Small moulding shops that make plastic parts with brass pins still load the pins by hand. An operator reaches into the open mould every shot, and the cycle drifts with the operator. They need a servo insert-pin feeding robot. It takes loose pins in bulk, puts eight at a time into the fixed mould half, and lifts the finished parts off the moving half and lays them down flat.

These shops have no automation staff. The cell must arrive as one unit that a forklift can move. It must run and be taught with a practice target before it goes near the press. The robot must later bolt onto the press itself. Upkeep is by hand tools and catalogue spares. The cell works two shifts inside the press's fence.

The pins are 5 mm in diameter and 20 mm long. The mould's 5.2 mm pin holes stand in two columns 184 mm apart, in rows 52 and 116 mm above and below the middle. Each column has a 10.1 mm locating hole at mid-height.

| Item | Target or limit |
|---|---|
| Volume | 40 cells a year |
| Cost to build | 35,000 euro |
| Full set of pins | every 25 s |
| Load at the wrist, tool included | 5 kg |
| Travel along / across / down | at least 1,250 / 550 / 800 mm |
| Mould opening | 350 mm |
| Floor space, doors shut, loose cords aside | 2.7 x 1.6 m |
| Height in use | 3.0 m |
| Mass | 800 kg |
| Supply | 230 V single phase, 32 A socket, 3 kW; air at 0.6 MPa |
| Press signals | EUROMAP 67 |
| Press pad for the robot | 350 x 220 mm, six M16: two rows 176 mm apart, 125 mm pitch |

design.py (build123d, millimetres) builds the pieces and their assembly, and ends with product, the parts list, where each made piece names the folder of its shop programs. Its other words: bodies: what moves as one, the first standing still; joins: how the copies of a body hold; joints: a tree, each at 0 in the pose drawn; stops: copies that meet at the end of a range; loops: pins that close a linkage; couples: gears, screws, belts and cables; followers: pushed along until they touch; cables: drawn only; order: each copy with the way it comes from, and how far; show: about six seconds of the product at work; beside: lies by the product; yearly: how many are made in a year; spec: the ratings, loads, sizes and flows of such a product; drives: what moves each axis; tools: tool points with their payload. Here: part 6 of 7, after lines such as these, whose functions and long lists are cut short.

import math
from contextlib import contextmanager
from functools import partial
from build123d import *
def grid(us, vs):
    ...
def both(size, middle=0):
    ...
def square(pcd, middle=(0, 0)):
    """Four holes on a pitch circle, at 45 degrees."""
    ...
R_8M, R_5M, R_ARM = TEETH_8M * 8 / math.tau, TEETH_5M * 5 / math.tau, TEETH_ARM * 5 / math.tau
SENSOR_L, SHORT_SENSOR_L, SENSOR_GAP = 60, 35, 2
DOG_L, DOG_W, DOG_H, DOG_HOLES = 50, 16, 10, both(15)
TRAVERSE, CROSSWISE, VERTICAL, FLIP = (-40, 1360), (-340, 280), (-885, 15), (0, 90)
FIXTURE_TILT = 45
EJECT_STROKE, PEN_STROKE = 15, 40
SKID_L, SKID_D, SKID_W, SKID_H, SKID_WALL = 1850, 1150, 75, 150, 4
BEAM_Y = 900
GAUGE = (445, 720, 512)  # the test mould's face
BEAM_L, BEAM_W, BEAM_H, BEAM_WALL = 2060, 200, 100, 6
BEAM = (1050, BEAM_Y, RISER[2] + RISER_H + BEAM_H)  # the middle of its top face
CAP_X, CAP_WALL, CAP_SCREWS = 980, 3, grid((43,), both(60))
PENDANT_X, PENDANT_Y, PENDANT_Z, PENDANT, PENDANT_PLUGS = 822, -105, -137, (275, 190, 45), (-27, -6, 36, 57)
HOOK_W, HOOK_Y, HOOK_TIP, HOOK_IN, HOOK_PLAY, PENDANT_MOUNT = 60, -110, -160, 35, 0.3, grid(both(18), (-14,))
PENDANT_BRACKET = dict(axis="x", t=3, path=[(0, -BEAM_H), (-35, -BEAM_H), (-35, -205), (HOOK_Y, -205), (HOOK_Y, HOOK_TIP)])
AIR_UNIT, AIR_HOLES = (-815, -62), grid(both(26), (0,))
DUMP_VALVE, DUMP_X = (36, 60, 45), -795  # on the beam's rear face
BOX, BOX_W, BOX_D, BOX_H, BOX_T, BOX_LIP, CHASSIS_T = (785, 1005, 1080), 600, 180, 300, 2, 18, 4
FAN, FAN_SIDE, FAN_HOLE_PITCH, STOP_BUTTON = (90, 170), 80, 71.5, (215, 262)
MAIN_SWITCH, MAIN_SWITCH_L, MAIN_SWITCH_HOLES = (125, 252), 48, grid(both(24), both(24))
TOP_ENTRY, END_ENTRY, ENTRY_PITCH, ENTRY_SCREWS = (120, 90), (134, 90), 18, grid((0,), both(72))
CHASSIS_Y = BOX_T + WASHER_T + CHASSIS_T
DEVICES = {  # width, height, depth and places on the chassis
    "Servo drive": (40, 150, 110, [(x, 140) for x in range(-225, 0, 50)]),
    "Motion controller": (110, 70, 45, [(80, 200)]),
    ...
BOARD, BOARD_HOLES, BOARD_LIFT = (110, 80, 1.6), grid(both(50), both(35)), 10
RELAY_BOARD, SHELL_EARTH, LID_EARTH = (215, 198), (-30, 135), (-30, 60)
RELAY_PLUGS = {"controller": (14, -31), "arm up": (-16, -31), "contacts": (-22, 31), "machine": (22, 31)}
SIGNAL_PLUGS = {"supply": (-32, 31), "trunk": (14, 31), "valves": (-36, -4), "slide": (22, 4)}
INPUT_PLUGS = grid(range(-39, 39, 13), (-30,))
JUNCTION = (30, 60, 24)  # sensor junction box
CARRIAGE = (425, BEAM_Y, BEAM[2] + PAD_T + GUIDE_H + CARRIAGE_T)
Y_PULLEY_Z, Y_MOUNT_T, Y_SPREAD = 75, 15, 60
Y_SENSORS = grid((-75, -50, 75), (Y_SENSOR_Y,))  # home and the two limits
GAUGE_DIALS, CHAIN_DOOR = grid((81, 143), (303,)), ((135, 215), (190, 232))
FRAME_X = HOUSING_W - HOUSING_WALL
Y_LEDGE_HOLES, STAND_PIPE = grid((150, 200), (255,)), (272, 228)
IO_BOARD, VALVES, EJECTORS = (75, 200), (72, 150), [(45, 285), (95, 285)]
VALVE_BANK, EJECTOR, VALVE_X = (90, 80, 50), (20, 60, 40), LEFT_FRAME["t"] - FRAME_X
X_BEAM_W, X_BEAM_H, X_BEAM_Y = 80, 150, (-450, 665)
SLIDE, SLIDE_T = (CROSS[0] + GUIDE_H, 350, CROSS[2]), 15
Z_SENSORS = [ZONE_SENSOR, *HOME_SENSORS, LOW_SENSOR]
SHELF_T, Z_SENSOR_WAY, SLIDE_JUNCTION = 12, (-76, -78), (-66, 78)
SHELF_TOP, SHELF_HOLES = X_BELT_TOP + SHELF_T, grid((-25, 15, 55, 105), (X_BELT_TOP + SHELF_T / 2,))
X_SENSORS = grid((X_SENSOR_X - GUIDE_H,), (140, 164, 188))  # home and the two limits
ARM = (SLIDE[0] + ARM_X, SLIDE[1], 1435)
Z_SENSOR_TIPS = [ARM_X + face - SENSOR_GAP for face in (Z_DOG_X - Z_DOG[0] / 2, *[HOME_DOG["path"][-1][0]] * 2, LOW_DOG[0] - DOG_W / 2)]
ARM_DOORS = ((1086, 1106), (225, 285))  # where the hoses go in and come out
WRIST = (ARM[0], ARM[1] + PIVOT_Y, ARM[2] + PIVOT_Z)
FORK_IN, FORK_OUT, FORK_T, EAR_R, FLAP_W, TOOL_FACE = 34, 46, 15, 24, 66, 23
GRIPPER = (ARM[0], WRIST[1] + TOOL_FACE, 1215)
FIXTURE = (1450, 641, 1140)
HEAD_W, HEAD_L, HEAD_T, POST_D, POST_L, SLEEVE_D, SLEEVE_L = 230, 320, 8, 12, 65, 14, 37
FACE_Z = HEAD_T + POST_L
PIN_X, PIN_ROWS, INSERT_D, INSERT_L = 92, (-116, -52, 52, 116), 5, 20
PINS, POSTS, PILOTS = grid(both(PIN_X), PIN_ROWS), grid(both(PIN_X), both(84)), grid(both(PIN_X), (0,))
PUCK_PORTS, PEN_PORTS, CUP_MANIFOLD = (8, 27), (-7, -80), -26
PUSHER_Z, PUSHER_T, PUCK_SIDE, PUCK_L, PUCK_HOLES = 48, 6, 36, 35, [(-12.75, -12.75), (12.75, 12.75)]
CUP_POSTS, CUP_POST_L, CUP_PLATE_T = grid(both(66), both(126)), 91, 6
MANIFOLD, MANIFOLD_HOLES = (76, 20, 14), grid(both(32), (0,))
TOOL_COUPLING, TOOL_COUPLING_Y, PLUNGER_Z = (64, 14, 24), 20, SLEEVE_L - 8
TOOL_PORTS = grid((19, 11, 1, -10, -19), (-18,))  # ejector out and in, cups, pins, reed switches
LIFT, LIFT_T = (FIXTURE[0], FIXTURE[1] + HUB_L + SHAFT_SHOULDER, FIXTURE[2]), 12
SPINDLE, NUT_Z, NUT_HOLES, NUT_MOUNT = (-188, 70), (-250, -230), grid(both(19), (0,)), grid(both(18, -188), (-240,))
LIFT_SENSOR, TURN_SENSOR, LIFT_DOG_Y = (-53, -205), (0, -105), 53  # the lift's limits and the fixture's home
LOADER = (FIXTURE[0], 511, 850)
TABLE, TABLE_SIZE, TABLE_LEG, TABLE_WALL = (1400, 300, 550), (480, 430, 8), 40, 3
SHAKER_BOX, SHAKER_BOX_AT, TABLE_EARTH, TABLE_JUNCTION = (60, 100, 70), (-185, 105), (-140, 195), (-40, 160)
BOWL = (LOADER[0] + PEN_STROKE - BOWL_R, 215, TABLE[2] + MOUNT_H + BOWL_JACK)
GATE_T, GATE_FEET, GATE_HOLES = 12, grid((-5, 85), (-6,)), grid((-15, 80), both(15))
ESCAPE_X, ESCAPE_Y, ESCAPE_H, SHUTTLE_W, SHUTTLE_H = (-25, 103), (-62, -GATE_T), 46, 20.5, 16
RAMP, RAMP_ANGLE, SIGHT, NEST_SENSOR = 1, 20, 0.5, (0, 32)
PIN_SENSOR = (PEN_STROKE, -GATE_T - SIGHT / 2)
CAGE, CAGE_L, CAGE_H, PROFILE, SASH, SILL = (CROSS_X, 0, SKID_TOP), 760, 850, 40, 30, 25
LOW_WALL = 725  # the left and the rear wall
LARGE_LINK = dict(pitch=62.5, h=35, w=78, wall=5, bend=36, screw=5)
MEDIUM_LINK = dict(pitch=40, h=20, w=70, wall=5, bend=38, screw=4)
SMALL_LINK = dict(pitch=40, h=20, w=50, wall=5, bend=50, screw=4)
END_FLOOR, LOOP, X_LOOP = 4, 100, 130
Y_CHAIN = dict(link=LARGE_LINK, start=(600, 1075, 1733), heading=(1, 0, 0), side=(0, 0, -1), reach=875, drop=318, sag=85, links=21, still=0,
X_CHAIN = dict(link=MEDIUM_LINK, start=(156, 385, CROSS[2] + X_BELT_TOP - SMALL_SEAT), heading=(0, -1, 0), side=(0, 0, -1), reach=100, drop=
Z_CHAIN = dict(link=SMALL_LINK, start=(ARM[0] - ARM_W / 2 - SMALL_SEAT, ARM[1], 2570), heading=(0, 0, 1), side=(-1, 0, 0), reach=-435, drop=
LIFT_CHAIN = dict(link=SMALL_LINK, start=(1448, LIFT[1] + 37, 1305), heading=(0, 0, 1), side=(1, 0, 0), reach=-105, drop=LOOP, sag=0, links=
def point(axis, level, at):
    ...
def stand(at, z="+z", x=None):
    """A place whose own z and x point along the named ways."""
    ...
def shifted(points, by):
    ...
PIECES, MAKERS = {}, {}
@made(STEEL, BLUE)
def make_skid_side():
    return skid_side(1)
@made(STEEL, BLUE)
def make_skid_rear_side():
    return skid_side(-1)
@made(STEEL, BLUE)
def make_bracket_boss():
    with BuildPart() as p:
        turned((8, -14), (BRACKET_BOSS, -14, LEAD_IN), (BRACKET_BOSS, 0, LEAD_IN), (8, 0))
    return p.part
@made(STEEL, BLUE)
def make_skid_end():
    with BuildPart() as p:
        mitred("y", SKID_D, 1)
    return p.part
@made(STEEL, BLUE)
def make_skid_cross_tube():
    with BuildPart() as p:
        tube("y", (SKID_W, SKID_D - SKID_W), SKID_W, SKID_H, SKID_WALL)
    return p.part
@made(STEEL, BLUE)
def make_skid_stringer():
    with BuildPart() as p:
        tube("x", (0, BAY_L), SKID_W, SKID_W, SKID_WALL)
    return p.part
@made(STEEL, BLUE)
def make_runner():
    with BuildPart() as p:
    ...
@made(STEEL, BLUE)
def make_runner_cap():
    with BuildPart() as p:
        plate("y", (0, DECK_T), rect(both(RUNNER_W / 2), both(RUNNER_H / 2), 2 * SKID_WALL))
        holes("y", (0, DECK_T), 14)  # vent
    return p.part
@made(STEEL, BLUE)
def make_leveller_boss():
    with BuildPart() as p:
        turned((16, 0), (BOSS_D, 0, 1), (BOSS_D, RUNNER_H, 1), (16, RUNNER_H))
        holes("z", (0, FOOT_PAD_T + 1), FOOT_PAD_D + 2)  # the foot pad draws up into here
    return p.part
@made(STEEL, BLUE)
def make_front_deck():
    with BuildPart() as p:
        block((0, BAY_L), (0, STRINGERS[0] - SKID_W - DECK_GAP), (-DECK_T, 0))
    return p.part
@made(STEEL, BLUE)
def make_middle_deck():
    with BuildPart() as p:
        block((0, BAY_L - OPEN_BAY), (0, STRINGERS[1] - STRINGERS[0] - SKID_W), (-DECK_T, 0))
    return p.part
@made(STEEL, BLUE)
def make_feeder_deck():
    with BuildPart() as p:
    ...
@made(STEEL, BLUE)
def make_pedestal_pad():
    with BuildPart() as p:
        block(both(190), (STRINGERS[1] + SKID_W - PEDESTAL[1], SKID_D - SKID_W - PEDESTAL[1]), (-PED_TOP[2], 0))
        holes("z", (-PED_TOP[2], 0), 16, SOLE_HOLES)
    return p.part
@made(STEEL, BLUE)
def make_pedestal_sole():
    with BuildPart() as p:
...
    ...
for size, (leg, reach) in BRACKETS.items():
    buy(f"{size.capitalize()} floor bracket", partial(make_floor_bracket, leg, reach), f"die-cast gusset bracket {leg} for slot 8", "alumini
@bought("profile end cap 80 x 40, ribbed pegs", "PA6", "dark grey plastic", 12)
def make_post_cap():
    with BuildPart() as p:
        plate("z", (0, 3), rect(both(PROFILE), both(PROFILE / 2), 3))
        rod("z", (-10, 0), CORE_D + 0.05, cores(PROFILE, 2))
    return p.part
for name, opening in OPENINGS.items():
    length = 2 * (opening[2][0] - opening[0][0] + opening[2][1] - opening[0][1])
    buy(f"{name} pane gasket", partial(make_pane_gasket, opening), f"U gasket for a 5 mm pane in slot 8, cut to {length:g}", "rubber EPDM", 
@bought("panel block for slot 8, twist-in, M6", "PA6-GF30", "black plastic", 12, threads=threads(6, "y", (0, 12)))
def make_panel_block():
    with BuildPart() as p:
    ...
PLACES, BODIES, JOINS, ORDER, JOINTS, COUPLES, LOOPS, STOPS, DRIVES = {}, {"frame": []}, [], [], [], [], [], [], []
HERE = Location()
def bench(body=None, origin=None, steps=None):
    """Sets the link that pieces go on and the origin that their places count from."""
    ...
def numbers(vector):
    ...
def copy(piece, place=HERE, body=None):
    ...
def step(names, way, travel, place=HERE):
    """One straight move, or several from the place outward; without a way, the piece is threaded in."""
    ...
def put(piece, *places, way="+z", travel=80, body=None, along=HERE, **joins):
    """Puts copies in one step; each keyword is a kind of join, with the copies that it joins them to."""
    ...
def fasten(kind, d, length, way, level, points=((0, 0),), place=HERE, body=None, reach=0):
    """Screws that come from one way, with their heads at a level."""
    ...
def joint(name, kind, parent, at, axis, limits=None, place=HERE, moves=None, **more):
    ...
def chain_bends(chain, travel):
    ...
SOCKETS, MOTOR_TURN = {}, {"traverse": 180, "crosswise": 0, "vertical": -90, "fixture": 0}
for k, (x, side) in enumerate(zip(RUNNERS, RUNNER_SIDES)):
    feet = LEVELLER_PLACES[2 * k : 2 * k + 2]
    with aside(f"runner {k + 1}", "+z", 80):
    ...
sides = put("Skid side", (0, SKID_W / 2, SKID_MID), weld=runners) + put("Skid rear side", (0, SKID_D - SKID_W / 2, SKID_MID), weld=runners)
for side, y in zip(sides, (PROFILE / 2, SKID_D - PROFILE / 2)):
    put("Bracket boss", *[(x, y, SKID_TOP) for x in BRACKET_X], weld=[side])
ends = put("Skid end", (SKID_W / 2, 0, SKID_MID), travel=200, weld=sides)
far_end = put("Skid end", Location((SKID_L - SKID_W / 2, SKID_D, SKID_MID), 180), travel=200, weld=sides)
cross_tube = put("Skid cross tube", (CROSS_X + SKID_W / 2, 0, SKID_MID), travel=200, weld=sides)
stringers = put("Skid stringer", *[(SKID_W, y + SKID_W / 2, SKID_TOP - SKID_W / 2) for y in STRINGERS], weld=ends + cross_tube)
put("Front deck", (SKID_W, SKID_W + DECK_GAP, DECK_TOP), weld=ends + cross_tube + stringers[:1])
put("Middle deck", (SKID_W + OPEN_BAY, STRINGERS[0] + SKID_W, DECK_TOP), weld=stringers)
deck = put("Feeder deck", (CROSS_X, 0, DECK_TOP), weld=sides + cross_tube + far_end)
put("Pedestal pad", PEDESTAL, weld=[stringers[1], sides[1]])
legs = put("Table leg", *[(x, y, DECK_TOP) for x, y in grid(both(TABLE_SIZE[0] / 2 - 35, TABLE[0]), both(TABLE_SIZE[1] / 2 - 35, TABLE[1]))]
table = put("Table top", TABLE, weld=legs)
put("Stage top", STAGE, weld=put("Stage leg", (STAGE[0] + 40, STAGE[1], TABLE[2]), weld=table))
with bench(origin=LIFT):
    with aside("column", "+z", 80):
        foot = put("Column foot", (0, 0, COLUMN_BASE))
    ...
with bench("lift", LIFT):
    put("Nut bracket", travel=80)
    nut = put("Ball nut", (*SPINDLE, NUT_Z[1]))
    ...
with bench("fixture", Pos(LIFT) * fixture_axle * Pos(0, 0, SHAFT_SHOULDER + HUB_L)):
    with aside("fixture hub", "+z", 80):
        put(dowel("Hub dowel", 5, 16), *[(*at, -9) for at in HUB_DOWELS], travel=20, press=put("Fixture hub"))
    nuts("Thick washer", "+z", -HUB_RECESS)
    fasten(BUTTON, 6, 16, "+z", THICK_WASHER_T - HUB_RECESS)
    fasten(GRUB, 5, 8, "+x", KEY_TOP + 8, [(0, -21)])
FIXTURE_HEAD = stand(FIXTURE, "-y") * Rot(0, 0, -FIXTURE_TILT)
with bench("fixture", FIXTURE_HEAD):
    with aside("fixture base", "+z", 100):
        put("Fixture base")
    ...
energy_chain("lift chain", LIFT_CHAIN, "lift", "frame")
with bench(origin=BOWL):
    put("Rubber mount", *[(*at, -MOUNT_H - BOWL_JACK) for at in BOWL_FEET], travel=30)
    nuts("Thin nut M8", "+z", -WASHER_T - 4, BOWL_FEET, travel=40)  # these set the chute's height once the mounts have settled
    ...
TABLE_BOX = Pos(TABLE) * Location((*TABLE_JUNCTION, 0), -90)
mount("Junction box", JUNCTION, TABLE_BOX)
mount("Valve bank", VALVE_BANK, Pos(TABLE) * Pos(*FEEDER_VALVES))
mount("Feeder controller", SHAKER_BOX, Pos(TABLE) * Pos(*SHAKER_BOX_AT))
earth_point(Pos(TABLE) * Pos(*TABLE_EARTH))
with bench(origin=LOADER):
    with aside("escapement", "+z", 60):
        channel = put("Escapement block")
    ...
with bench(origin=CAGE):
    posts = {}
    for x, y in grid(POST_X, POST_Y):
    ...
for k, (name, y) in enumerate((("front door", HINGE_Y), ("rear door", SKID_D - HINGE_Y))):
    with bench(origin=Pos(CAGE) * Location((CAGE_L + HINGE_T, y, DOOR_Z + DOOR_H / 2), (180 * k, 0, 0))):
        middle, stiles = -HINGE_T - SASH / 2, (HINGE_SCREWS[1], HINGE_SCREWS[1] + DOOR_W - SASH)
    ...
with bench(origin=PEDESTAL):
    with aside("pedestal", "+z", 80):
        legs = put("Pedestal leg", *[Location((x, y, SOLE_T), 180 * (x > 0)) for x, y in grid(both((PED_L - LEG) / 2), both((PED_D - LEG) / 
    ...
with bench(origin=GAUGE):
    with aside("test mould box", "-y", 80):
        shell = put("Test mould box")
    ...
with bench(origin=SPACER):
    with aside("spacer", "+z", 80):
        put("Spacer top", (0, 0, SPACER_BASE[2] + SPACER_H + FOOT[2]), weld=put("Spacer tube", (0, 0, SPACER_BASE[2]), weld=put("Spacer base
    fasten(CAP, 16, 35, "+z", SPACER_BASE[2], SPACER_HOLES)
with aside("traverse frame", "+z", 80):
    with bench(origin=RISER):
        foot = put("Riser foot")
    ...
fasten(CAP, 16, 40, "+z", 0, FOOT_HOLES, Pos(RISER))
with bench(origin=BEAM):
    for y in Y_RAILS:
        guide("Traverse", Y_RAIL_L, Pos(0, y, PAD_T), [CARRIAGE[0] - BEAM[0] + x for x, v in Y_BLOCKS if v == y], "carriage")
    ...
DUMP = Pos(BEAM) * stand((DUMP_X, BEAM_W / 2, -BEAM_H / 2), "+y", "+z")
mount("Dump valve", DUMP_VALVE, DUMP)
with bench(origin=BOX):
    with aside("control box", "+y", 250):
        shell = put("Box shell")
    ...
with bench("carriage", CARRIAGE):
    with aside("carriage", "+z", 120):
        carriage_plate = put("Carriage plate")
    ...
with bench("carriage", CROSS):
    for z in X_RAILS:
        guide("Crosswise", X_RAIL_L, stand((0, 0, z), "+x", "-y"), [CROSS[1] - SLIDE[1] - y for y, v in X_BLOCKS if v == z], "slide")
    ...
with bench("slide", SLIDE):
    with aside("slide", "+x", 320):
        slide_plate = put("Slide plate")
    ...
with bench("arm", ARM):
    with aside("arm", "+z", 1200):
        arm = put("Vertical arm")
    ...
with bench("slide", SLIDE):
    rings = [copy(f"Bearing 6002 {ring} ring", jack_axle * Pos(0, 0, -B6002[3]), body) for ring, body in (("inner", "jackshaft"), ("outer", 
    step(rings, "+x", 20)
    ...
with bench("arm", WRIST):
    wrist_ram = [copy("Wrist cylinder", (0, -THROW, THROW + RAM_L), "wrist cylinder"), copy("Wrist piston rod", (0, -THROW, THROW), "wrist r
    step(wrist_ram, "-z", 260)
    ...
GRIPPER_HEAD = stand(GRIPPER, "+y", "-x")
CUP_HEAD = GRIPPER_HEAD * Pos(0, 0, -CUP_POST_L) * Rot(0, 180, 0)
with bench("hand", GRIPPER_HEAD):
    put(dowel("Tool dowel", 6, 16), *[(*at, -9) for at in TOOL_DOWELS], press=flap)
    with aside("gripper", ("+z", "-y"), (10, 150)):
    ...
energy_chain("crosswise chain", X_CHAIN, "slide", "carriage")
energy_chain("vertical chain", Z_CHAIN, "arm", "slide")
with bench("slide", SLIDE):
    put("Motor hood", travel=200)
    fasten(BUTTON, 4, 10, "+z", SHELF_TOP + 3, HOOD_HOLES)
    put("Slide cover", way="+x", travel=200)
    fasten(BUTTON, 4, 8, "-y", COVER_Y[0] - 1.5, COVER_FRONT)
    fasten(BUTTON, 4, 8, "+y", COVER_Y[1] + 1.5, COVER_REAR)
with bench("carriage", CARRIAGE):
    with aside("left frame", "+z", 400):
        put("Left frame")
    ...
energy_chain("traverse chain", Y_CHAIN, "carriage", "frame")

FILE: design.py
with bench(origin=BEAM):
    for end in BEAM_ENDS:
        put("Beam cap", end * Pos(CAP_X, 0, 0), way="+x", along=end)
        fasten(BUTTON, 4, 10, "-z", -BEAM_H - 4, CAP_SCREWS, end * Pos(CAP_X, 0, 0))
    hook = put("Pendant bracket", (PENDANT_X, 0, 0), way="-z")
    fasten(CAP, 5, 10, "-z", -BEAM_H - PENDANT_BRACKET["t"], shifted(PENDANT_MOUNT, (PENDANT_X, 0)))
    # The pendant is parked here, and is carried outside the fence to run the robot; the controller keeps the gripper out of its parking place
    pendant = [copy(piece, (PENDANT_X, PENDANT_Y, PENDANT_Z), "pendant") for piece, words in PIECES.items() if words.get("bought") == PENDANT_UNIT]
    step(pendant, ("+z", "-y"), (HOOK_IN + 5, 80))
    joint("pendant", "slide", "frame", (PENDANT_X, HOOK_Y, HOOK_TIP), "+z", (0, 80), loose=True)
    STOPS.append({"joint": "pendant", "at": 0, "between": pendant[:1] + hook})

# ---- Drives. Forces are the motor's rated and peak torque through the reducer, at the pulley's pitch radius, with 0.95 efficiency.
DEGREES_8M, DEGREES_5M, DEGREES_ARM = (math.degrees(1 / r) for r in (R_8M, R_5M, R_ARM))
COUPLES += [
    {"follows": "traverse pulley", "drive": "traverse", "ratio": DEGREES_8M, "between": [y_pulley, "Traverse belt-1"], "belt": "Traverse belt bight-1"},
    {"follows": "crosswise pulley", "drive": "crosswise", "ratio": DEGREES_5M, "between": [x_pulley, *x_clamp], "belt": "Crosswise belt-1"},
    {"follows": "crosswise idler", "drive": "crosswise pulley", "between": [x_idler, x_pulley], "belt": "Crosswise belt-1"},
    {"follows": "jackshaft", "drive": "vertical", "ratio": DEGREES_ARM, "between": [arm_pulley, "Vertical belt-1"], "belt": "Vertical belt bight-1"},
    {"follows": "vertical pulley", "drive": "jackshaft", "between": [z_pulley, jack_pulley], "belt": "Transfer belt-1"},
    *[{"follows": f"traverse idler {k + 1}", "drive": "traverse", "between": [wheel, "Traverse belt-1"], "friction": True} for k, wheel in enumerate(y_idlers)],
    *[{"follows": f"vertical idler {k + 1}", "drive": "vertical", "between": [wheel, "Vertical belt-1"], "friction": True} for k, wheel in enumerate(z_idlers)],
]
COUPLES.sort(key=lambda couple: "unit" in couple)
DRIVES[:0] = [
    {"joint": "traverse", "by": y_motor, "rated": 445, "peak": 1340, "speed": 1150},  # capped in its drive, so that the buffers can stop it
    {"joint": "crosswise", "by": x_motor, "rated": 350, "peak": 1060, "speed": 1070},
    {"joint": "vertical", "by": z_motor, "rated": 355, "peak": 1070, "speed": 2000, "brake": True},
    {"joint": "wrist", "by": wrist_ram, "rated": 14.8, "peak": 20.9, "speed": 180},  # 616 N at 0.49 MPa on the crank, at its ends and in mid-swing
    {"joint": "lift", "by": lift_motor, "rated": 715, "peak": 2150, "speed": 500, "brake": True},
    {"joint": "fixture", "by": fixture_motor, "rated": 23, "peak": 69, "speed": 360},  # two stages
]
for name, limits, buffers, strikers in (
    ("traverse", TRAVERSE, y_buffers, carriage_plate * 2),
    ("crosswise", CROSSWISE, x_buffers, ["Striker-1"] * 2),
    ("vertical", VERTICAL, z_buffers, ["Arm lug-1", *fork]),
    ("wrist", FLIP, stop_screws, (tail_pads[0], face_pads[1])),
):
    STOPS += [{"joint": name, "at": at, "between": [striker, buffer]} for at, buffer, striker in zip(limits, buffers, strikers)]


def from_the_base(joints):
    """The joints with each one after the joint that carries it, and the chains' links last."""
    parents = {entry["moves"]: entry["on"] for entry in joints}

    def depth(body):
        return 1 + depth(parents[body]) if body in parents else 0

    return sorted(joints, key=lambda entry: ("limp" in entry, depth(entry["moves"])))


CHAINS = {"traverse": Y_CHAIN, "crosswise": X_CHAIN, "vertical": Z_CHAIN, "lift": LIFT_CHAIN}
POSE, SHOW, TICK = {}, [], 0.1


def move(seconds, **goal):
    """A move in short steady steps, in each of which the chains' links roll on with their axis."""
    goal = {name.replace("_", " "): value for name, value in goal.items()}
    start = {name: POSE.get(name, 0) for name in goal}
    count = round(seconds / TICK) if set(goal) & set(CHAINS) else 1
    for k in range(1, count + 1):
        values = {name: round(start[name] + (goal[name] - start[name]) * math.sin(math.pi / 2 * k / count) ** 2, 2) for name in goal}
        for name, chain in CHAINS.items():
            bends = zip(chain_bends(chain, values.setdefault(name, POSE.get(name, 0)) * sum(chain["heading"])), chain_bends(chain, 0))
            values.update({f"{name} chain link {n + 1}": now - drawn for n, (now, drawn) in enumerate(bends)})
        SHOW.append({"move": values, "seconds": round(seconds / count, 3), "steady": count > 1})
    POSE.update(goal)


OVER_FIXTURE, OVER_MOULD, TIPS = FIXTURE[0] - GRIPPER[0], GAUGE[0] - GRIPPER[0], FACE_Z + HEAD_T + SLEEVE_L
for row, traverse in zip(PIN_ROWS[:2], (OVER_FIXTURE / 2, OVER_FIXTURE)):
    nest = complex(-row, PIN_X)
    move(0.8, lift=LOADER[2] + abs(nest) - FIXTURE[2], fixture=FIXTURE_TILT - math.degrees(math.atan2(nest.imag, nest.real)), shuttle=PEN_STROKE, traverse=traverse, crosswise=-120)
    move(0.15, pin_pusher=38)
    move(0.15, pin_pusher=0)
    move(0.15, shuttle=0)
move(0.6, lift=0, fixture=FIXTURE_TILT, vertical=FIXTURE[2] - GRIPPER[2])
move(0.3, crosswise=FIXTURE[1] - GRIPPER[1] - 2 * TIPS - 4)
move(0.15, fixture_ejector=8)
move(0.3, crosswise=-120, fixture_ejector=0)
move(0.2, vertical=0)
move(1.4, traverse=OVER_MOULD, fixture=-135)
move(0.7, vertical=GAUGE[2] - GRIPPER[2], fixture=0)
move(0.5, crosswise=GAUGE[1] - GRIPPER[1] - TIPS - 2)
move(0.15, gripper_ejector=EJECT_STROKE)
move(0.6, crosswise=-200, gripper_ejector=0)
move(0.4, vertical=-300)
move(0.5, wrist=90)
move(0.5, wrist=0)
move(0.5, traverse=0, crosswise=0, vertical=0)


# ======== Cables and hoses
# Cable ties, tees and push-in fittings are left off, and each chain end clamps its cables in a comb that is not drawn
CABLES = []
POWER, SIGNAL, EARTH, AIR, SUCTION = "black rubber", "dark grey rubber", "#7ab82a rubber", "#1c3ca8 plastic", "#a02828 plastic"
MAINS, CORE = ("#7a4a22 rubber", "#2a6ad0 rubber"), 4.5  # live and neutral; a single core of 4 mm2


def via(body, origin, *corners):
    """Corners of a cable's way, from an origin on a link."""
    place = Pos(origin) if isinstance(origin, tuple) else origin
    return [(body, (place * Pos(at)).position, None) for at in corners]


def lanes(link, sizes):
    """The middles of lines that lie side by side in a chain, with equal gaps."""
    inside = link["w"] - 2 * link["wall"]
    gap = (inside - sum(sizes)) / (len(sizes) + 1)
    return [sum(sizes[:k]) + d / 2 + (k + 1) * gap - inside / 2 for k, d in enumerate(sizes)]


def in_chain(chain, across):
    """A lane through a chain, from its fixed to its moving end."""
    pitch, lane = chain["link"]["pitch"], []
    for body, place in chain["run"][::-1]:
        lane.append((body, (place * Pos(pitch / 2, across, 0)).position, (place * Pos(-1, 0, 0)).position - place.position))
    return lane


def cable(d, finish, *ways):
    """Joins ways into one cable, with each corner rounded to four diameters where there is room."""
    way, through = [corner for part in ways for corner in part], []
    spots = [at for _, at, _ in way]
    legs = [b - a for a, b in zip(spots, spots[1:])]
    need = [0, *(0 if corner[2] else math.tan(math.radians(a.get_angle(b)) / 2) for corner, a, b in zip(way[1:], legs, legs[1:])), 0]
    for k, (body, at, along) in enumerate(way):
        if need[k] < 0.01:
            marks = [(at, along or legs[min(k, len(legs) - 1)])]
        else:
            r = min(4 * d, *((legs[n].length - 0.5) / (need[n] + need[n + 1]) for n in (k - 1, k)))
            marks = [(at + leg.normalized() * side * r * need[k], leg) for side, leg in ((-1, legs[k - 1]), (1, legs[k]))]
        through += [[body, [round(c, 1) for c in mark], numbers(leg.normalized())] for mark, leg in marks]
    CABLES.append({"d": d, "finish": finish, "through": through})


def terminal(name, row, k=0, aside=0, out=143, up=0):
    """A device's plug in the control box and the corner in front of it; rows are -1, 0 and 1 from below."""
    _, h, d, places = DEVICES[name]
    x, z = places[k][0] + aside, places[k][1] + row * h / 3 + up
    return via("frame", BOX, (x, CHASSIS_Y + d, z), (x, out, z))


def header(place, at, out, body="frame"):
    top = BOARD_LIFT + BOARD[2]
    return via(body, place, (*at, top), (*at, top + out))


def junction(place, body, k, out):
    """Socket k on the side of a junction box, and a corner before it; the ninth is the trunk's."""
    y, z = (7 * (k - 3.5), 6) if k < 8 else (24, 17)
    return via(body, place, (-JUNCTION[0] / 2, y, z), (-JUNCTION[0] / 2 - out, y, z))


def entry(name, k):
    """Out of the control box through way k of an entry, to a corner outside it."""
    place, sizes = ENTRIES[name]
    way = entry_way(k, len(sizes))
    return via("frame", Pos(BOX) * place, (*way, -36), (*way, 44 if name == "Top" else 108 - 10 * (k % 7)))


def into_enclosure(k, level):
    """From way k of the end entry down inside the rear wall."""
    x, y, _ = entry("End", k)[-1][1]
    return entry("End", k) + via("frame", HERE, (x, y, 1070), (x, y - 55, 960), (x, y - 55, level))


def down_to_deck(k, y):
    way = into_enclosure(k, 235 + 12 * (k // 7))
    x, _, z = way[-1][1]
    return way + via("frame", HERE, (x, y, z))


def to_motor(axis, body, socket):
    """Into a motor's power or encoder plug; the power lead passes over the encoder's."""
    place, frame, brake = SOCKETS[axis]
    _, y, z = motor_sockets(frame, brake)[socket]
    return via(body, place, (0, y + (0 if socket else 22), z - (34 if socket else 70)), (0, y, z))


RELAYS = Pos(BOX) * stand((RELAY_BOARD[0], CHASSIS_Y, RELAY_BOARD[1]), "+y", "-x")
SIGNALS = Pos(CARRIAGE) * stand((FRAME_X - 3, *IO_BOARD), "-x", "+z")

# ---- In the control box
for pole, finish in enumerate(MAINS):
    for start, end in (
        (("Breaker", -1), ("Mains filter", -1)),
        (("Mains filter", 1), ("Contactor", 1)),
        (("Contactor", -1), ("Servo drive", -1, 4, 8)),
        *[(("Servo drive", -1, k + 1, -8), ("Servo drive", -1, k, 8)) for k in range(4)],
    ):
        cable(CORE, finish, terminal(*start, out=140 + 6 * pole, up=3 - 6 * pole), terminal(*end, out=140 + 6 * pole, up=3 - 6 * pole)[::-1])
    for name, side in (("Mains terminal", -1), ("Breaker", 1)):
        y, z = MAIN_SWITCH[0] + side * (8 + 8 * pole), MAIN_SWITCH[1]
        cable(CORE, finish, via("frame", BOX, (MAIN_SWITCH_L - BOX_W / 2, y, z), (60, y, z)), terminal(name, 1, out=y, up=3 - 6 * pole)[::-1])
for d, finish, start, end in (
    (5, POWER, ("Mains filter", 0, 0, 12), ("Fuse terminal", 1)),
    (5, POWER, ("Contactor", -1, 0, -14), ("Fuse terminal", 0)),
    (5, POWER, ("Fuse terminal", -1), ("Power supply", -1, 0, -8)),
    (3, SIGNAL, ("Power supply", 1), ("Motion controller", -1, 0, -40)),
    (3, SIGNAL, ("Power supply", 0), ("Safety relay", -1)),
    (3, SIGNAL, ("Safety relay", 0), ("Contactor", 0)),  # coil
    (3, SIGNAL, ("Safety relay", -1, 0, -14), ("Contactor", 0, 0, 12)),  # mirror contact
    (3, SIGNAL, ("Safety relay", 1, 0, -15), ("Motion controller", 0, 0, 46)),  # stop request
    (3, SIGNAL, ("Motion controller", 0, 0, -40), ("Servo drive", 0, 4, 12)),
    *[(3, SIGNAL, ("Servo drive", 0, k + 1, -12), ("Servo drive", 0, k, 12)) for k in range(4)],
    (4, SIGNAL, ("Safety relay", -1, 0, 14), ("Servo drive", 1, 4, 12)),  # safe torque off, two channels
    *[(4, SIGNAL, ("Servo drive", 1, k + 1, -12), ("Servo drive", 1, k, 12)) for k in range(4)],
):
    cable(d, finish, terminal(*start, out=134), terminal(*end, out=134)[::-1])
for k, side in ((2, -10), (4, 10)):  # 24 V for the brake outputs of the vertical and the lift drive
    cable(4, SIGNAL, terminal("Power supply", 1, aside=side, out=140), terminal("Servo drive", 0, k, aside=12, out=140, up=-12)[::-1])
cable(5, SIGNAL, terminal("Motion controller", -1, aside=45, out=80), header(RELAYS, RELAY_PLUGS["controller"], 60)[::-1])
cable(3, SIGNAL, terminal("Motion controller", 1, aside=-22, out=90), header(RELAYS, RELAY_PLUGS["arm up"], 70)[::-1])  # the arm-up switch's core, from the trunk's plug
cable(4, SIGNAL, via("frame", BOX, (STOP_BUTTON[0] + 18, 160, STOP_BUTTON[1]), (260, 160, STOP_BUTTON[1])), terminal("Safety relay", 1, out=160)[::-1])
for k, finish in enumerate(("red rubber", POWER)):
    x = -285 + 3 * k
    cable(1.5, finish, via("frame", BOX, (x, FAN[0] + FAN_SIDE / 2, FAN[1]), (x, 143, FAN[1]), (x, 143, 35 + 3 * k), (10, 143, 35 + 3 * k)), terminal("Power supply", 0, aside=-10 - 4 * k)[::-1])
EARTH_WAYS = iter(grid((-1, 0, 1), (-9, -3, 3, 9)))


def earth_bar(out):
    row, up = next(EARTH_WAYS)
    return terminal("Earth bar", row, out=out, up=up)


cable(CORE, EARTH, earth_bar(SHELL_EARTH[1]), via("frame", BOX, (8, SHELL_EARTH[1], 4.5), (SHELL_EARTH[0] + 5, SHELL_EARTH[1], 4.5)))
for k in range(5):
    cable(CORE, EARTH, earth_bar(170 - 5 * k), terminal("Servo drive", -1, k, out=170 - 5 * k, up=-13)[::-1])
for end in (("Mains filter", -1, 0, 15), ("Power supply", -1, 0, 10), ("Mains terminal", -1)):
    cable(CORE, EARTH, earth_bar(125), terminal(*end, out=125)[::-1])
cable(3, EARTH, earth_bar(165), via("frame", BOX, (140, 165, 100), (140, 170, LID_EARTH[1]), (10, BOX_D - 2, LID_EARTH[1]), (LID_EARTH[0] + 5, BOX_D - 2, LID_EARTH[1])))
# The moulding machine's cord is stripped at its plug on the relay board: its stop and fence cores go on to the safety relay, its enable cores to the contacts
cable(5, SIGNAL, terminal("Safety relay", 0, aside=-12, out=135), header(RELAYS, shifted([RELAY_PLUGS["machine"]], (9, 0))[0], 116)[::-1])
cable(5, SIGNAL, header(RELAYS, RELAY_PLUGS["contacts"], 40), header(RELAYS, shifted([RELAY_PLUGS["machine"]], (-9, 0))[0], 40)[::-1])
for k, piece, start, at in (
    (7, "Mains plug", terminal("Mains terminal", 0), (1300, 1200, 33)),
    (9, "Machine plug", header(RELAYS, RELAY_PLUGS["machine"], 120), (1300, 1290, 21.5)),
):
    put(piece, stand(at, "+x"))
    x, y, _ = entry("End", k)[-1][1]
    cable(ENTRIES["End"][1][k], POWER, start, entry("End", k), via("frame", HERE, (x, y, 1070), (x, at[1], 950), (x, *at[1:]), at))
cable(4, SIGNAL, terminal("Safety relay", -1, aside=7, out=125), via("frame", BOX, (235, 125, 20), (215, 125, 54)), entry("End", 5),
      via("frame", BOX, (358, 174, 54), (330, 174, BOX_H + 3), (-BOX_W / 2, 174, BOX_H + 3)), via("frame", DUMP, (0, 16, DUMP_VALVE[2] + 40), (0, 16, DUMP_VALVE[2])))

# ---- Door switches: from the safety relay along the inside of the rear rail, up the corner post and along the rail over the doors
WALL_X, WALL_Y = CAGE_L - PROFILE - 3, SKID_D - PROFILE - 3
for k, (y, z) in enumerate(CATCHES):
    way, low, post_y = 11 + k, LOW_WALL - PROFILE / 2 - 6 * k, WALL_Y - 6 * k
    plug_z = DEVICES["Safety relay"][3][0][1] - k * DEVICES["Safety relay"][1] / 3
    drop = into_enclosure(way, CAGE[2] + low)
    start = terminal("Safety relay", -k, aside=-16, up=drop[0][1].Z - BOX[2] - plug_z)
    along_rail = [(WALL_X, post_y, z)] if k else [(WALL_X, post_y, z + 16), (WALL_X, y + 100, z + 16), (WALL_X, y + 60, z)]  # the front door's lead passes over the rear door's switch
    cable(ENTRIES["End"][1][way], SIGNAL, start, drop, via("frame", CAGE, (200, post_y, low), (WALL_X, post_y, low), *along_rail, (WALL_X, y + 18, z)))

# ---- Pendant: four leads that join into one cable, whose slack lies coiled behind the skid
PENDANT_FOOT, SPLICE = (BEAM[0] + PENDANT_X, BEAM_Y + PENDANT_Y - PENDANT[2] / 2, BEAM[2] + PENDANT_Z - PENDANT[1] / 2 - 16), (42, 0, -121)
for x in PENDANT_PLUGS:
    cable(5, "#b8b8b0 rubber" if x < 40 else POWER, via("pendant", PENDANT_FOOT, (x, 0, 0), (x, 0, -42), (SPLICE[0], 0, -109), SPLICE))
SLACK = [(x, y, 4 + 8 * turn + 2 * k) for turn in range(4) for k, (x, y) in enumerate(((850, 1360), (850, 1600), (1100, 1600), (1100, 1360)))]
cable(8, POWER, via("pendant", PENDANT_FOOT, SPLICE, (SPLICE[0], 0, -200)), via("frame", HERE, (1885, 900, 620), (1860, 1175, 300), (1600, 1360, 4), *SLACK, (1170, 1230, 60), (1183, 1200, 1000)),
      entry("End", 8)[::-1], terminal("Motion controller", 0, aside=30, out=120)[::-1])
cable(5, SIGNAL, terminal("Motion controller", 0, aside=38, out=128), terminal("Safety relay", 0, aside=12, out=128)[::-1])  # its stop, enabling and reset cores, from the plug on

# ---- Motors of the robot, and the signal trunk: through the traverse chain into the housing
ARM_HOSES = (4, 4, 6, 6, 4, 4)  # ejector out and in, cups, pins, wrist up and down
Y_LANES = [-lane for lane in lanes(LARGE_LINK, [*ENTRIES["Top"][1], 8])]
X_LANES, Z_LANES = lanes(MEDIUM_LINK, (8, 6, 7, *ARM_HOSES)), lanes(SMALL_LINK, (*ARM_HOSES, 4))
TRAY_LEVEL = X_CHAIN["start"][2] - X_LOOP - CARRIAGE[2]


def to_housing(k):
    lane, level = Y_CHAIN["start"][1] + Y_LANES[k], Y_CHAIN["start"][2] - Y_CHAIN["drop"]
    return entry("Top", k) + via("frame", HERE, (1170, lane, level)) + in_chain(Y_CHAIN, Y_LANES[k])


def drive_plug(k, socket):
    return terminal("Servo drive", 1 - socket, k, out=172 - 7 * k) + via("frame", BOX, (50, 172 - 7 * k, 190 - 50 * socket))


def door(k, x):
    return (x, Y_CHAIN["start"][1] - CARRIAGE[1] + Y_LANES[k], Y_CHAIN["start"][2] - CARRIAGE[2])


def to_slide(k, start, level):
    """From x = start out of the housing, along the tray, through lane k of the crosswise chain and up through the shelf's window."""
    x, y = X_CHAIN["start"][0] + X_LANES[k], 205 - X_LANES[k]
    return (via("carriage", CARRIAGE, (start, y, TRAY_LEVEL), (x - CARRIAGE[0], y, TRAY_LEVEL)) + in_chain(X_CHAIN, X_LANES[k])
            + via("slide", SLIDE, *[(x - SLIDE[0], 102, z) for z in (X_CHAIN["start"][2] - SLIDE[2], level)]))


for socket, (d, finish) in enumerate(((8, POWER), (6, SIGNAL))):
    cable(d, finish, drive_plug(0, socket), to_housing(socket), via("carriage", CARRIAGE, door(socket, 88), (80 - 20 * socket, 300, 208), (76 - 34 * socket, 300, Y_PULLEY_Z)), to_motor("traverse", "carriage", socket))
    cable(d, finish, drive_plug(1, socket), to_housing(2 + socket), via("carriage", CARRIAGE, door(2 + socket, 118)), to_motor("crosswise", "carriage", socket))
    x, level = -52 - 9 * socket, 126 - 12 * socket
    cable(d, finish, drive_plug(2, socket), to_housing(4 + socket), via("carriage", CARRIAGE, door(4 + socket, 90), (x, 155, 208), (x, 155, TRAY_LEVEL)), to_slide(socket, x, level),
          via("slide", SLIDE, (-290, 102 - 6 * socket, level), *[(-290, 96, 205), (-268, 78, 248)] * (1 - socket)), to_motor("vertical", "slide", socket))
cable(8, SIGNAL, terminal("Motion controller", 1, aside=-30, out=100), via("frame", BOX, (TOP_ENTRY[0], 100, 250)), to_housing(6), via("carriage", CARRIAGE, door(6, 55)), header(SIGNALS, SIGNAL_PLUGS["trunk"], 48, "carriage")[::-1])
cable(4, SIGNAL, header(SIGNALS, SIGNAL_PLUGS["trunk"], 20, "carriage"), header(SIGNALS, SIGNAL_PLUGS["supply"], 20, "carriage")[::-1])  # the trunk's supply and valve cores

# ---- Switches and valves on the signal board; the slide's and the arm's switches meet in a junction box under the motor hood
INPUTS = iter([header(SIGNALS, at, 30 + 3 * k, "carriage") for k, at in enumerate(INPUT_PLUGS)])
for x, y in Y_SENSORS:
    top = BEAM[2] + DOG_H + SENSOR_GAP + SENSOR_L - CARRIAGE[2]
    cable(3, SIGNAL, next(INPUTS), via("carriage", CARRIAGE, (x, y, 140), (x, y, top)))
for y, z in GAUGE_DIALS + [STAND_PIPE]:
    cable(3, SIGNAL, next(INPUTS), via("carriage", CARRIAGE, (60, y, z - 3), (FRAME_X - 12, y, z - 3)))
VALVE_FOOT, VALVE_TOP = both(VALVE_BANK[1] / 2, VALVES[1])
cable(5, SIGNAL, header(SIGNALS, SIGNAL_PLUGS["valves"], 60, "carriage"), via("carriage", CARRIAGE, (-30, VALVES[0] + 11, 170), (VALVE_X + VALVE_BANK[2], VALVES[0] + 11, 170)))
slide_socket = partial(junction, Pos(SLIDE) * Pos(*SLIDE_JUNCTION, SHELF_TOP), "slide")
cable(7, SIGNAL, header(SIGNALS, SIGNAL_PLUGS["slide"], 70, "carriage"), via("carriage", CARRIAGE, (-70, 145, 218), (-70, 145, TRAY_LEVEL)), to_slide(2, -70, SHELF_TOP + 17), slide_socket(8, 20)[::-1])
for k, (x, y) in enumerate(X_SENSORS):
    top, lead = X_BEAM_H / 2 + DOG_H + SENSOR_GAP + SENSOR_L, slide_socket(7 - k, 38 + 4 * k)
    lane = lead[-1][1].X - SLIDE[0]
    cable(3, SIGNAL, lead, via("slide", SLIDE, (lane, y, SHELF_TOP + 6), (lane, y, top + 16), (x, y, top + 16), (x, y, top)))
for k, ((y, z), tip) in enumerate(zip(Z_SENSORS, Z_SENSOR_TIPS)):
    tail, lead, (u, v) = tip - (SENSOR_L if k else SHORT_SENSOR_L), slide_socket(k + 1, 26 + 4 * k), square(5, Z_SENSOR_WAY)[k]
    lane, front = lead[-1][1].X - SLIDE[0], SLIDE_T + 10 - 3.5 * (k % 2)
    cable(3, SIGNAL, lead, via("slide", SLIDE, (lane, u, SHELF_TOP + 6), (front, u, SHELF_TOP + 6), (front, u, v), (-45, u, v), (-45, y, z), (tail, y, z)))


# ---- Air: the supply, and the hoses that go down the arm
def down_arm(k, lane, side):
    """From x = lane on the shelf through lane k of the vertical chain, down inside the arm and out of its lower door to x = side."""
    y, chain_x, top, low = Z_LANES[k], Z_CHAIN["start"][0], ARM_DOORS[0][1] - 10, sum(ARM_DOORS[1]) / 2
    return (via("slide", SLIDE, (lane, y, SHELF_TOP + 14), (chain_x - LOOP - SLIDE[0], y, SHELF_TOP + 14)) + in_chain(Z_CHAIN, -y)
            + via("arm", ARM, (chain_x - ARM[0], y, top), (5, y, top), (5, y, low), (side, y, low)))


def to_arm(k, start, side):
    way = to_slide(3 + k, start, SHELF_TOP + 14)
    return way + down_arm(k, way[-1][1].X - SLIDE[0], side)


def from_valve(station, k, side):
    x, y = VALVE_X + 19 - 3 * k - 2 * (k % 2), VALVES[0] + station
    return via("carriage", CARRIAGE, (x, y, VALVE_FOOT), (x, y, TRAY_LEVEL)) + to_arm(k, x, side)


def past_wrist(k, y):
    """Down the arm's side and over the wrist's axis, where the line only bends, to port k of the tool plug."""
    x, z = TOOL_PORTS[k]
    return (via("arm", ARM, (TOOL_SIDE, y, -10)) + via("hand", WRIST, (TOOL_SIDE - 5, y / 2 - 12, -30))
            + via("hand", GRIPPER_HEAD, (x, 75, z), (x, TOOL_COUPLING_Y + 1.5 * TOOL_COUPLING[1], z)))


def from_tool_socket(k, y):
    x, z = TOOL_PORTS[k]
    return via("hand", GRIPPER_HEAD, (x, TOOL_COUPLING_Y - TOOL_COUPLING[1] / 2, z), (x, y, z))


AIR_PLUG, TOOL_SIDE, ELBOW_SIDE = (600, 1200, 10), FORK_OUT + 14, PORT_FACE + ELBOW[1]
REGULATOR = (BEAM[0] + AIR_UNIT[0], BEAM[1] + AIR_UNIT[1], BEAM[2] - BEAM_H - 60)
cable(10, SIGNAL, via("frame", REGULATOR, (-10, 20, -8), (-10, 160, -8), (60, 260, -8)), via("frame", HERE, (295, 1098, 880), (135, 1030, 865), (105, 910, 865), (70, 835, 822), (10, 960, 822), (110, 1170, 822), (200, 1185, 120), (520, 1200, 10), AIR_PLUG))
put("Air plug", stand(AIR_PLUG, "+x"))
DUMP_IN, DUMP_OUT = (via("frame", DUMP, (-DUMP_VALVE[0] / 2, y, 22), (-drop, y, 22)) for y, drop in ((-12, 102), (12, 70)))
cable(8, AIR, via("frame", REGULATOR, (8, 20, 8)), DUMP_IN[::-1])
BEHIND_BEAM = DUMP_OUT + via("frame", BOX, (-340, 4, BOX_H + 12), (BOX_W / 2 - 60, 4, BOX_H + 12))
cable(8, AIR, BEHIND_BEAM, via("frame", HERE, (1150, Y_CHAIN["start"][1] + Y_LANES[7], Y_CHAIN["start"][2] - Y_CHAIN["drop"])), in_chain(Y_CHAIN, Y_LANES[7]),
      via("carriage", CARRIAGE, door(7, 20), (-30, VALVES[0], 228), (VALVE_X + 14, VALVES[0], 228), (VALVE_X + 14, VALVES[0], VALVE_TOP)))
for k, port in enumerate(RAM_PORTS):
    y, z = RAM_PIVOT[0], RAM_PIVOT[1] + port + ELBOW[0]
    cable(4, AIR, from_valve(-33, 4 + k, ELBOW_SIDE), via("arm", ARM, (ELBOW_SIDE, Z_LANES[4 + k], z + 40)), via("wrist cylinder", ARM, (ELBOW_SIDE, y, z + 8), (ELBOW_SIDE, y, z)))
REED_SPLIT = via("arm", ARM, (50, Z_LANES[6], 215))  # the four reed switches share one lead as far as here
cable(4, SIGNAL, slide_socket(0, 41), down_arm(6, -122, 50), REED_SPLIT)
for z in RAM_REEDS:
    y, level = RAM_PIVOT[0], RAM_PIVOT[1] + z + 8
    cable(2, SIGNAL, REED_SPLIT, via("arm", ARM, (50, Z_LANES[6], level)), via("wrist cylinder", ARM, (50, y - 2, level), (REED_FACE, y - 2, level)))
cable(3, SIGNAL, REED_SPLIT, via("arm", ARM, (50, Z_LANES[6], 200), (TOOL_SIDE, Z_LANES[6], 160)), past_wrist(4, Z_LANES[6]))
PUCK_REEDS = [(-44, 0, 25), (-PUCK_SIDE / 2 - 3, 0, 25)]
cable(3, SIGNAL, from_tool_socket(4, 0), via("hand", GRIPPER_HEAD, (-44, 0, -18), *PUCK_REEDS))
for k, port in enumerate(PUCK_PORTS):
    cable(4, AIR, from_valve(-11, k, TOOL_SIDE), past_wrist(k, Z_LANES[k]))
    cable(4, AIR, from_tool_socket(k, -6 * k), via("hand", GRIPPER_HEAD, (52 + 8 * k, -6 * k, -18), (52 + 8 * k, 0, HEAD_T + port), (PUCK_SIDE / 2 + 10, 0, HEAD_T + port)))
MANIFOLD_Z = FACE_Z + HEAD_T + MANIFOLD[2] / 2
INLETS = (
    via("hand", CUP_HEAD, (-40, -8, -55), (-40, 35, -25), (0, 35, -MANIFOLD[2] / 2), (0, CUP_MANIFOLD + MANIFOLD[1] / 2, -MANIFOLD[2] / 2)),
    via("hand", GRIPPER_HEAD, (-56, -8, -18), (-56, 60, MANIFOLD_Z), (0, 50, MANIFOLD_Z), (0, MANIFOLD[1] / 2, MANIFOLD_Z)),
)
for k, ((y, z), dial, inlet) in enumerate(zip(EJECTORS, GAUGE_DIALS, INLETS)):
    x, lane = VALVE_X + EJECTOR[2], -78 - 7 * k
    cable(6, AIR, via("carriage", CARRIAGE, (x, y, z - 15), (-50, y, z - 15), (-50, y + 10, 85), (lane, 145, TRAY_LEVEL)), to_arm(2 + k, lane, TOOL_SIDE), past_wrist(2 + k, Z_LANES[2 + k]))
    cable(6, AIR, from_tool_socket(2 + k, -8), inlet)
    cable(4, AIR, via("carriage", CARRIAGE, (x, y, z), (0, y, z), (60, dial[0], dial[1] + 2), (FRAME_X - 12, dial[0], dial[1] + 2)))
    valve, foot = VALVES[0] + 11 + 22 * k, z - EJECTOR[1] / 2
    cable(4, AIR, via("carriage", CARRIAGE, (VALVE_X + 7, valve, VALVE_TOP), (VALVE_X + 7, valve, VALVE_TOP + 20), (VALVE_X + 14, y, foot - 14), (VALVE_X + 14, y, foot)))  # drives the ejector
cable(4, AIR, via("carriage", CARRIAGE, (VALVE_X + 14, VALVES[0] + VALVE_BANK[0] / 2, VALVE_TOP - 8), (VALVE_X + 14, 135, VALVE_TOP - 8), (VALVE_X + 14, 135, 260), (30, STAND_PIPE[0], 260), (60, STAND_PIPE[0], STAND_PIPE[1] + 2), (FRAME_X - 12, STAND_PIPE[0], STAND_PIPE[1] + 2)))  # from the supply gallery
for x, y in PINS:
    side, way, port = math.copysign(1, x), math.copysign(1, y), MANIFOLD_PORTS[3 if abs(y) == PIN_ROWS[2] else 2]
    cable(4, AIR, via("hand", GRIPPER_HEAD, (side * port, way * MANIFOLD[1] / 2, MANIFOLD_Z), (side * port, y, MANIFOLD_Z + 1), (side * (PIN_X - 13), y, MANIFOLD_Z + 1)))
    droop = [(45, y, -45), (20, y - 58, -35), (x, y - 48, -50)] if (x, y) == PINS[0] else []
    cable(6, SUCTION if y < 0 else POWER, via("hand", CUP_HEAD, *[(side * port, CUP_MANIFOLD + way * out, -MANIFOLD[2] / 2) for out in (MANIFOLD[1] / 2, 32)], *droop, (x, y, -42), (x, y, CUP_PLATE_T - 18)))

# ---- Feeding station
LIFT_FOOT, LIFT_LANES = LIFT_CHAIN["start"][0] + LOOP, lanes(SMALL_LINK, (4, 4, 3, 3, 3, 6, 6.5))
table_socket = partial(junction, TABLE_BOX, "frame")


def up_lift(k):
    lane = in_chain(LIFT_CHAIN, LIFT_LANES[k])
    return via("frame", HERE, (LIFT_FOOT, lane[0][1].Y, 300)) + lane + via("lift", HERE, (LIFT_CHAIN["start"][0], lane[0][1].Y, 1238))


def lift_lead(k):
    """From socket k of the table's junction box to the top of the lift."""
    lead = table_socket(k, 70)
    return lead + via("frame", HERE, (lead[-1][1].X, lead[-1][1].Y, 300)) + up_lift(k + 1)


for socket, (finish, sizes) in enumerate(((POWER, (6.5, 8)), (SIGNAL, (6, 6)))):
    plug = to_motor("fixture", "lift", socket)
    cable(sizes[0], finish, drive_plug(3, socket), down_to_deck(socket, 880), via("frame", HERE, (LIFT_FOOT, 880, 240)), up_lift(6 - socket), via("lift", LIFT, (-10, 105, 92), (-65, 135, 92)), via("lift", tuple(plug[0][1]), (-65, 0, 0)), plug)
    cable(sizes[1], finish, drive_plug(4, socket), down_to_deck(2 + socket, 850), via("frame", LIFT, (SPINDLE[0], 135 - 30 * socket, -880)), to_motor("lift", "frame", socket))


def from_controller(aside):
    return terminal("Motion controller", -1, aside=aside, out=130)


def shaker_plug(row, aside=0):
    return via("frame", Pos(TABLE) * Pos(*SHAKER_BOX_AT), *[(aside, row * SHAKER_BOX[1] / 3, SHAKER_BOX[2] + out) for out in (0, 45)])


FEEDER_BANK = Pos(TABLE) * Pos(*FEEDER_VALVES)
cable(6, POWER, terminal("Fuse terminal", -1, out=125, up=-6), into_enclosure(4, 680), shaker_plug(1, -12)[::-1])
cable(6, POWER, shaker_plug(-1), via("frame", BOWL, (0, 170, 80), (0, 120, 80)))
cable(6, POWER, shaker_plug(0), via("frame", LOADER, (-70, -140, -90), (PEN_STROKE - 20, -140, -90)))
cable(CORE, EARTH, earth_bar(150), into_enclosure(13, TABLE[2] + 30), via("frame", Pos(TABLE) * Pos(*TABLE_EARTH), (-70, 150, 30), (0, 50, 2.5), (0, 5, 2.5)))
cable(8, SIGNAL, from_controller(0), down_to_deck(6, 600), via("frame", FEEDER_BANK, (130, 430, -260), (130, 0, 12), (VALVE_BANK[0] / 2, 0, 12)))
cable(8, POWER, BEHIND_BEAM[-1:], via("frame", HERE, (1110, 1160, BOX[2] + BOX_H + 12), (1110, 1020, 1000), (1110, 1020, 230), (1110, 580, 230)), via("frame", FEEDER_BANK, (145, 410, -320), (145, -25, 12), (VALVE_BANK[0] / 2, -25, 12)))  # air
trunk, last = into_enclosure(10, TABLE[2] + 17), table_socket(8, 100)
cable(7, SIGNAL, from_controller(20), trunk, via("frame", HERE, (trunk[-1][1].X, last[-1][1].Y, TABLE[2] + 17)), last[::-1])
cable(3, SIGNAL, table_socket(0, 20), shaker_plug(1, 12)[::-1])  # the vibrators' enable

for k, (place, *end) in enumerate((
    (PUSHER_RAM, (0, 60, -45), (0, 10, -45)),
    (HERE, (NEST_SENSOR[0], -45, 60), point("y", -45, NEST_SENSOR), point("y", -GATE_T - 14, NEST_SENSOR)),
    (HERE, (*PIN_SENSOR, 60), (*PIN_SENSOR, ESCAPE_H / 2 + 14)),
    (SHUTTLE_RAM, (0, 60, -45), (0, 10, -45)),
)):
    lead = table_socket(4 + k, 14)
    cable(3, SIGNAL, lead, via("frame", HERE, (lead[-1][1].X - 8, lead[-1][1].Y, LOADER[2] + 60)), via("frame", Pos(LOADER) * place, *end))
cable(3, SIGNAL, lift_lead(2), via("lift", LIFT, (60, 35, 98), (60, 35, LIFT_SENSOR[1]), (-10, -31, LIFT_SENSOR[1]), point("y", -31, LIFT_SENSOR), point("y", LIFT_DOG_Y - DOG_W / 2 - SENSOR_GAP - SENSOR_L, LIFT_SENSOR)))
cable(3, SIGNAL, lift_lead(3), via("lift", LIFT, (55, 39, 98), (55, 39, TURN_SENSOR[1]), point("y", 39, TURN_SENSOR), point("y", FIXTURE[1] - LIFT[1] + DOG_H + SENSOR_GAP + SENSOR_L, TURN_SENSOR)))
for k, port in enumerate(PEN_PORTS):
    for x, ram in ((11, SHUTTLE_RAM), (33, PUSHER_RAM)):
        cable(4, AIR, via("frame", FEEDER_BANK, (x, VALVE_BANK[1] / 2, 7 + 9 * k), (x, 80 - 8 * k, 7 + 9 * k), (x, 80 - 8 * k, 345)), via("frame", Pos(LOADER) * ram, (0, 45, port), (0, 16, port)))


def round_hub(k, level):
    """A loose turn round the hub takes up the fixture's swing; then in through the base plate's window."""
    coil = [(62 * math.sin(math.radians(a)), 62 * math.cos(math.radians(a)), -12 - 6 * k - a / 60) for a in range(300, 0, -60)]
    return via("lift", LIFT, (10, -24, 96)) + via("lift", FIXTURE_HEAD, *coil[:3]) + via("fixture", FIXTURE_HEAD, *coil[3:], (10 - 6 * k, 85, -12 - 6 * k), (10 - 6 * k, 85, level))


for k, port in enumerate(PUCK_PORTS):
    cable(4, (AIR, POWER)[k], via("frame", FEEDER_BANK, (-11, VALVE_BANK[1] / 2, 7 + 9 * k), (-11, 120, 7 + 9 * k), (-70, 170, 7 + 9 * k), (-70, 385, 7 + 9 * k), (-70, 385, -250)), up_lift(k),
          round_hub(k, HEAD_T + port), via("fixture", FIXTURE_HEAD, (52, 50, HEAD_T + port), (52, 0, HEAD_T + port), (PUCK_SIDE / 2 + 10, 0, HEAD_T + port)))
cable(3, SIGNAL, lift_lead(1), round_hub(2, 25), via("fixture", FIXTURE_HEAD, (-44, 50, 25), *PUCK_REEDS))

def copies(name):
    piece = MAKERS[name]()
    return [place * piece for place in PLACES[name]]


if __name__ == "__main__":
    assembly = Compound(children=[
        *copies("Runner"),  # Runner
        *copies("Leveller boss"),  # Leveller boss
        *copies("Runner cap"),  # Runner cap
        *copies("Leveller"),  # Leveller
        *copies("Leveller nut"),  # Leveller nut
        *copies("Skid side"),  # Skid side
        *copies("Bracket boss"),  # Bracket boss
        *copies("Skid end"),  # Skid end
        *copies("Skid rear side"),  # Skid rear side
        *copies("Skid cross tube"),  # Skid cross tube
        *copies("Skid stringer"),  # Skid stringer
        *copies("Front deck"),  # Front deck
        *copies("Middle deck"),  # Middle deck
        *copies("Feeder deck"),  # Feeder deck
        *copies("Pedestal pad"),  # Pedestal pad
        *copies("Table leg"),  # Table leg
        *copies("Table top"),  # Table top
        *copies("Stage leg"),  # Stage leg
        *copies("Stage top"),  # Stage top
        *copies("Column foot"),  # Column foot
        *copies("Lift column"),  # Lift column
        *copies("Chain post"),  # Chain post
        *copies("Lift rail"),  # Lift rail
        *copies("Cap screw M5x16"),  # Cap screw M5x16
        *copies("Lift guide block"),  # Lift guide block
        *copies("Limit dog"),  # Limit dog
        *copies("Cap screw M4x12"),  # Cap screw M4x12
        *copies("Column dowel"),  # Column dowel
        *copies("Column diamond pin"),  # Column diamond pin
        *copies("Cap screw M6x20"),  # Cap screw M6x20
        *copies("Motor stool"),  # Motor stool
        *copies("Cap screw M6x30"),  # Cap screw M6x30
        *copies("Coupling"),  # Coupling
        *copies("Lift motor case"),  # Lift motor case
        *copies("Lift motor rotor"),  # Lift motor rotor
        *copies("Ball screw"),  # Ball screw
        *copies("Screw bearing unit"),  # Screw bearing unit
        *copies("Lower stop ring"),  # Lower stop ring
        *copies("Cap screw M4x20"),  # Cap screw M4x20
        *copies("Cap screw M3x10"),  # Cap screw M3x10
        *copies("Nut bracket"),  # Nut bracket
        *copies("Ball nut"),  # Ball nut
        *copies("Cap screw M5x20"),  # Cap screw M5x20
        *copies("Upper stop ring"),  # Upper stop ring
        *copies("Spindle washer"),  # Spindle washer
        *copies("Button screw M8x12"),  # Button screw M8x12
        *copies("Lift plate"),  # Lift plate
        *copies("Proximity switch"),  # Proximity switch
        *copies("Switch nut"),  # Switch nut
        *copies("Cap screw M5x12"),  # Cap screw M5x12
        *copies("Cap screw M6x16"),  # Cap screw M6x16
        *copies("Lift mast"),  # Lift mast
        *copies("Button screw M5x12"),  # Button screw M5x12
        *copies("Reducer 20 case"),  # Reducer 20 case
        *copies("Reducer 20 carrier"),  # Reducer 20 carrier
        *copies("Reducer 20 sun"),  # Reducer 20 sun
        *copies("Small motor case"),  # Small motor case
        *copies("Small motor rotor"),  # Small motor rotor
        *copies("Fixture hub"),  # Fixture hub
        *copies("Hub dowel"),  # Hub dowel
        *copies("Thick washer"),  # Thick washer
        *copies("Button screw M6x16"),  # Button screw M6x16
        *copies("Set screw M5x8"),  # Set screw M5x8
        *copies("Fixture base"),  # Fixture base
        *copies("Guide post"),  # Guide post
        *copies("Fixture end bar"),  # Fixture end bar
        *copies("Ejector cylinder"),  # Ejector cylinder
        *copies("Ejector piston rod"),  # Ejector piston rod
        *copies("Cap screw M5x35"),  # Cap screw M5x35
        *copies("Pusher plate"),  # Pusher plate
        *copies("Guide bush"),  # Guide bush
        *copies("Ejector pin"),  # Ejector pin
        *copies("Pin retainer"),  # Pin retainer
        *copies("Button screw M4x8"),  # Button screw M4x8
        *copies("Fixture face"),  # Fixture face
        *copies("Button screw M6x20"),  # Button screw M6x20
        *copies("Nest"),  # Nest
        *copies("Button screw M5x16"),  # Button screw M5x16
        *copies("Pilot bush"),  # Pilot bush
        *copies("Ball plunger body"),  # Ball plunger body
        *copies("Ball plunger ball"),  # Ball plunger ball
        *copies("Small chain moving end"),  # Small chain moving end
        *copies("Small chain link"),  # Small chain link
        *copies("Small chain fixed end"),  # Small chain fixed end
        *copies("Button screw M4x16"),  # Button screw M4x16
        *copies("Lock nut M4"),  # Lock nut M4
        *copies("Button screw M4x10"),  # Button screw M4x10
        *copies("Rubber mount"),  # Rubber mount
        *copies("Thin nut M8"),  # Thin nut M8
        *copies("Bowl washer"),  # Bowl washer
        *copies("Bowl drive"),  # Bowl drive
        *copies("Feeder bowl"),  # Feeder bowl
        *copies("Bowl spiral"),  # Bowl spiral
        *copies("Lock nut M8"),  # Lock nut M8
        *copies("Junction box"),  # Junction box
        *copies("Cap screw M4x8"),  # Cap screw M4x8
        *copies("Valve bank"),  # Valve bank
        *copies("Feeder controller"),  # Feeder controller
        *copies("Earth terminal"),  # Earth terminal
        *copies("Escapement block"),  # Escapement block
        *copies("Shuttle"),  # Shuttle
        *copies("Rod nut"),  # Rod nut
        *copies("Escapement end"),  # Escapement end
        *copies("Feed cylinder"),  # Feed cylinder
        *copies("Feed piston rod"),  # Feed piston rod
        *copies("Pusher cylinder"),  # Pusher cylinder
        *copies("Pusher piston rod"),  # Pusher piston rod
        *copies("Gate plate"),  # Gate plate
        *copies("Pin sensor"),  # Pin sensor
        *copies("Cap screw M6x25"),  # Cap screw M6x25
        *copies("Linear feeder"),  # Linear feeder
        *copies("Pin track"),  # Pin track
        *copies("Cap screw M4x25"),  # Cap screw M4x25
        *copies("Insert pin"),  # Insert pin
        *copies("Corner post"),  # Corner post
        *copies("Slot nut"),  # Slot nut
        *copies("Large floor bracket"),  # Large floor bracket
        *copies("Rear post"),  # Rear post
        *copies("Small floor bracket"),  # Small floor bracket
        *copies("Button screw M8x16"),  # Button screw M8x16
        *copies("Sill rail"),  # Sill rail
        *copies("Button screw M8x20"),  # Button screw M8x20
        *copies("Front pane"),  # Front pane
        *copies("Head rail"),  # Head rail
        *copies("Panel block"),  # Panel block
        *copies("Front strip"),  # Front strip
        *copies("Post strip"),  # Post strip
        *copies("Rear pane"),  # Rear pane
        *copies("Rear pane gasket"),  # Rear pane gasket
        *copies("Side rail"),  # Side rail
        *copies("Side pane"),  # Side pane
        *copies("Side pane gasket"),  # Side pane gasket
        *copies("Side strip"),  # Side strip
        *copies("Post cap"),  # Post cap
        *copies("Door switch"),  # Door switch
        *copies("Door stile"),  # Door stile
        *copies("Door rail"),  # Door rail
        *copies("Door pane"),  # Door pane
        *copies("Door pane gasket"),  # Door pane gasket
        *copies("Door striker"),  # Door striker
        *copies("Button screw M6x12"),  # Button screw M6x12
        *copies("Door handle"),  # Door handle
        *copies("Short strip"),  # Short strip
        *copies("Hinge post leaf"),  # Hinge post leaf
        *copies("Hinge door leaf"),  # Hinge door leaf
        *copies("Pedestal sole"),  # Pedestal sole
        *copies("Pedestal leg"),  # Pedestal leg
        *copies("Pedestal rail"),  # Pedestal rail
        *copies("Pedestal top"),  # Pedestal top
        *copies("Cap screw M16x30"),  # Cap screw M16x30
        *copies("Test mould box"),  # Test mould box
        *copies("Pin funnel"),  # Pin funnel
        *copies("Clinch nut M6"),  # Clinch nut M6
        *copies("Cap screw M5x10"),  # Cap screw M5x10
        *copies("Test mould"),  # Test mould
        *copies("Pin wiper"),  # Pin wiper
        *copies("Pin tray"),  # Pin tray
        *copies("Tray back"),  # Tray back
        *copies("Tray front"),  # Tray front
        *copies("Spacer base"),  # Spacer base
        *copies("Spacer tube"),  # Spacer tube
        *copies("Spacer top"),  # Spacer top
        *copies("Cap screw M16x35"),  # Cap screw M16x35
        *copies("Riser foot"),  # Riser foot
        *copies("Riser side"),  # Riser side
        *copies("Riser back"),  # Riser back
        *copies("Riser belly"),  # Riser belly
        *copies("Box boss"),  # Box boss
        *copies("Traverse beam"),  # Traverse beam
        *copies("Rail pad"),  # Rail pad
        *copies("Cap screw M16x40"),  # Cap screw M16x40
        *copies("Traverse rail"),  # Traverse rail
        *copies("Traverse guide block"),  # Traverse guide block
        *copies("Traverse stop"),  # Traverse stop
        *copies("Cap screw M8x35"),  # Cap screw M8x35
        *copies("Buffer"),  # Buffer
        *copies("Belt clamp"),  # Belt clamp
        *copies("Traverse belt"),  # Traverse belt
        *copies("Clamp cover"),  # Clamp cover
        *copies("Cap screw M5x30"),  # Cap screw M5x30
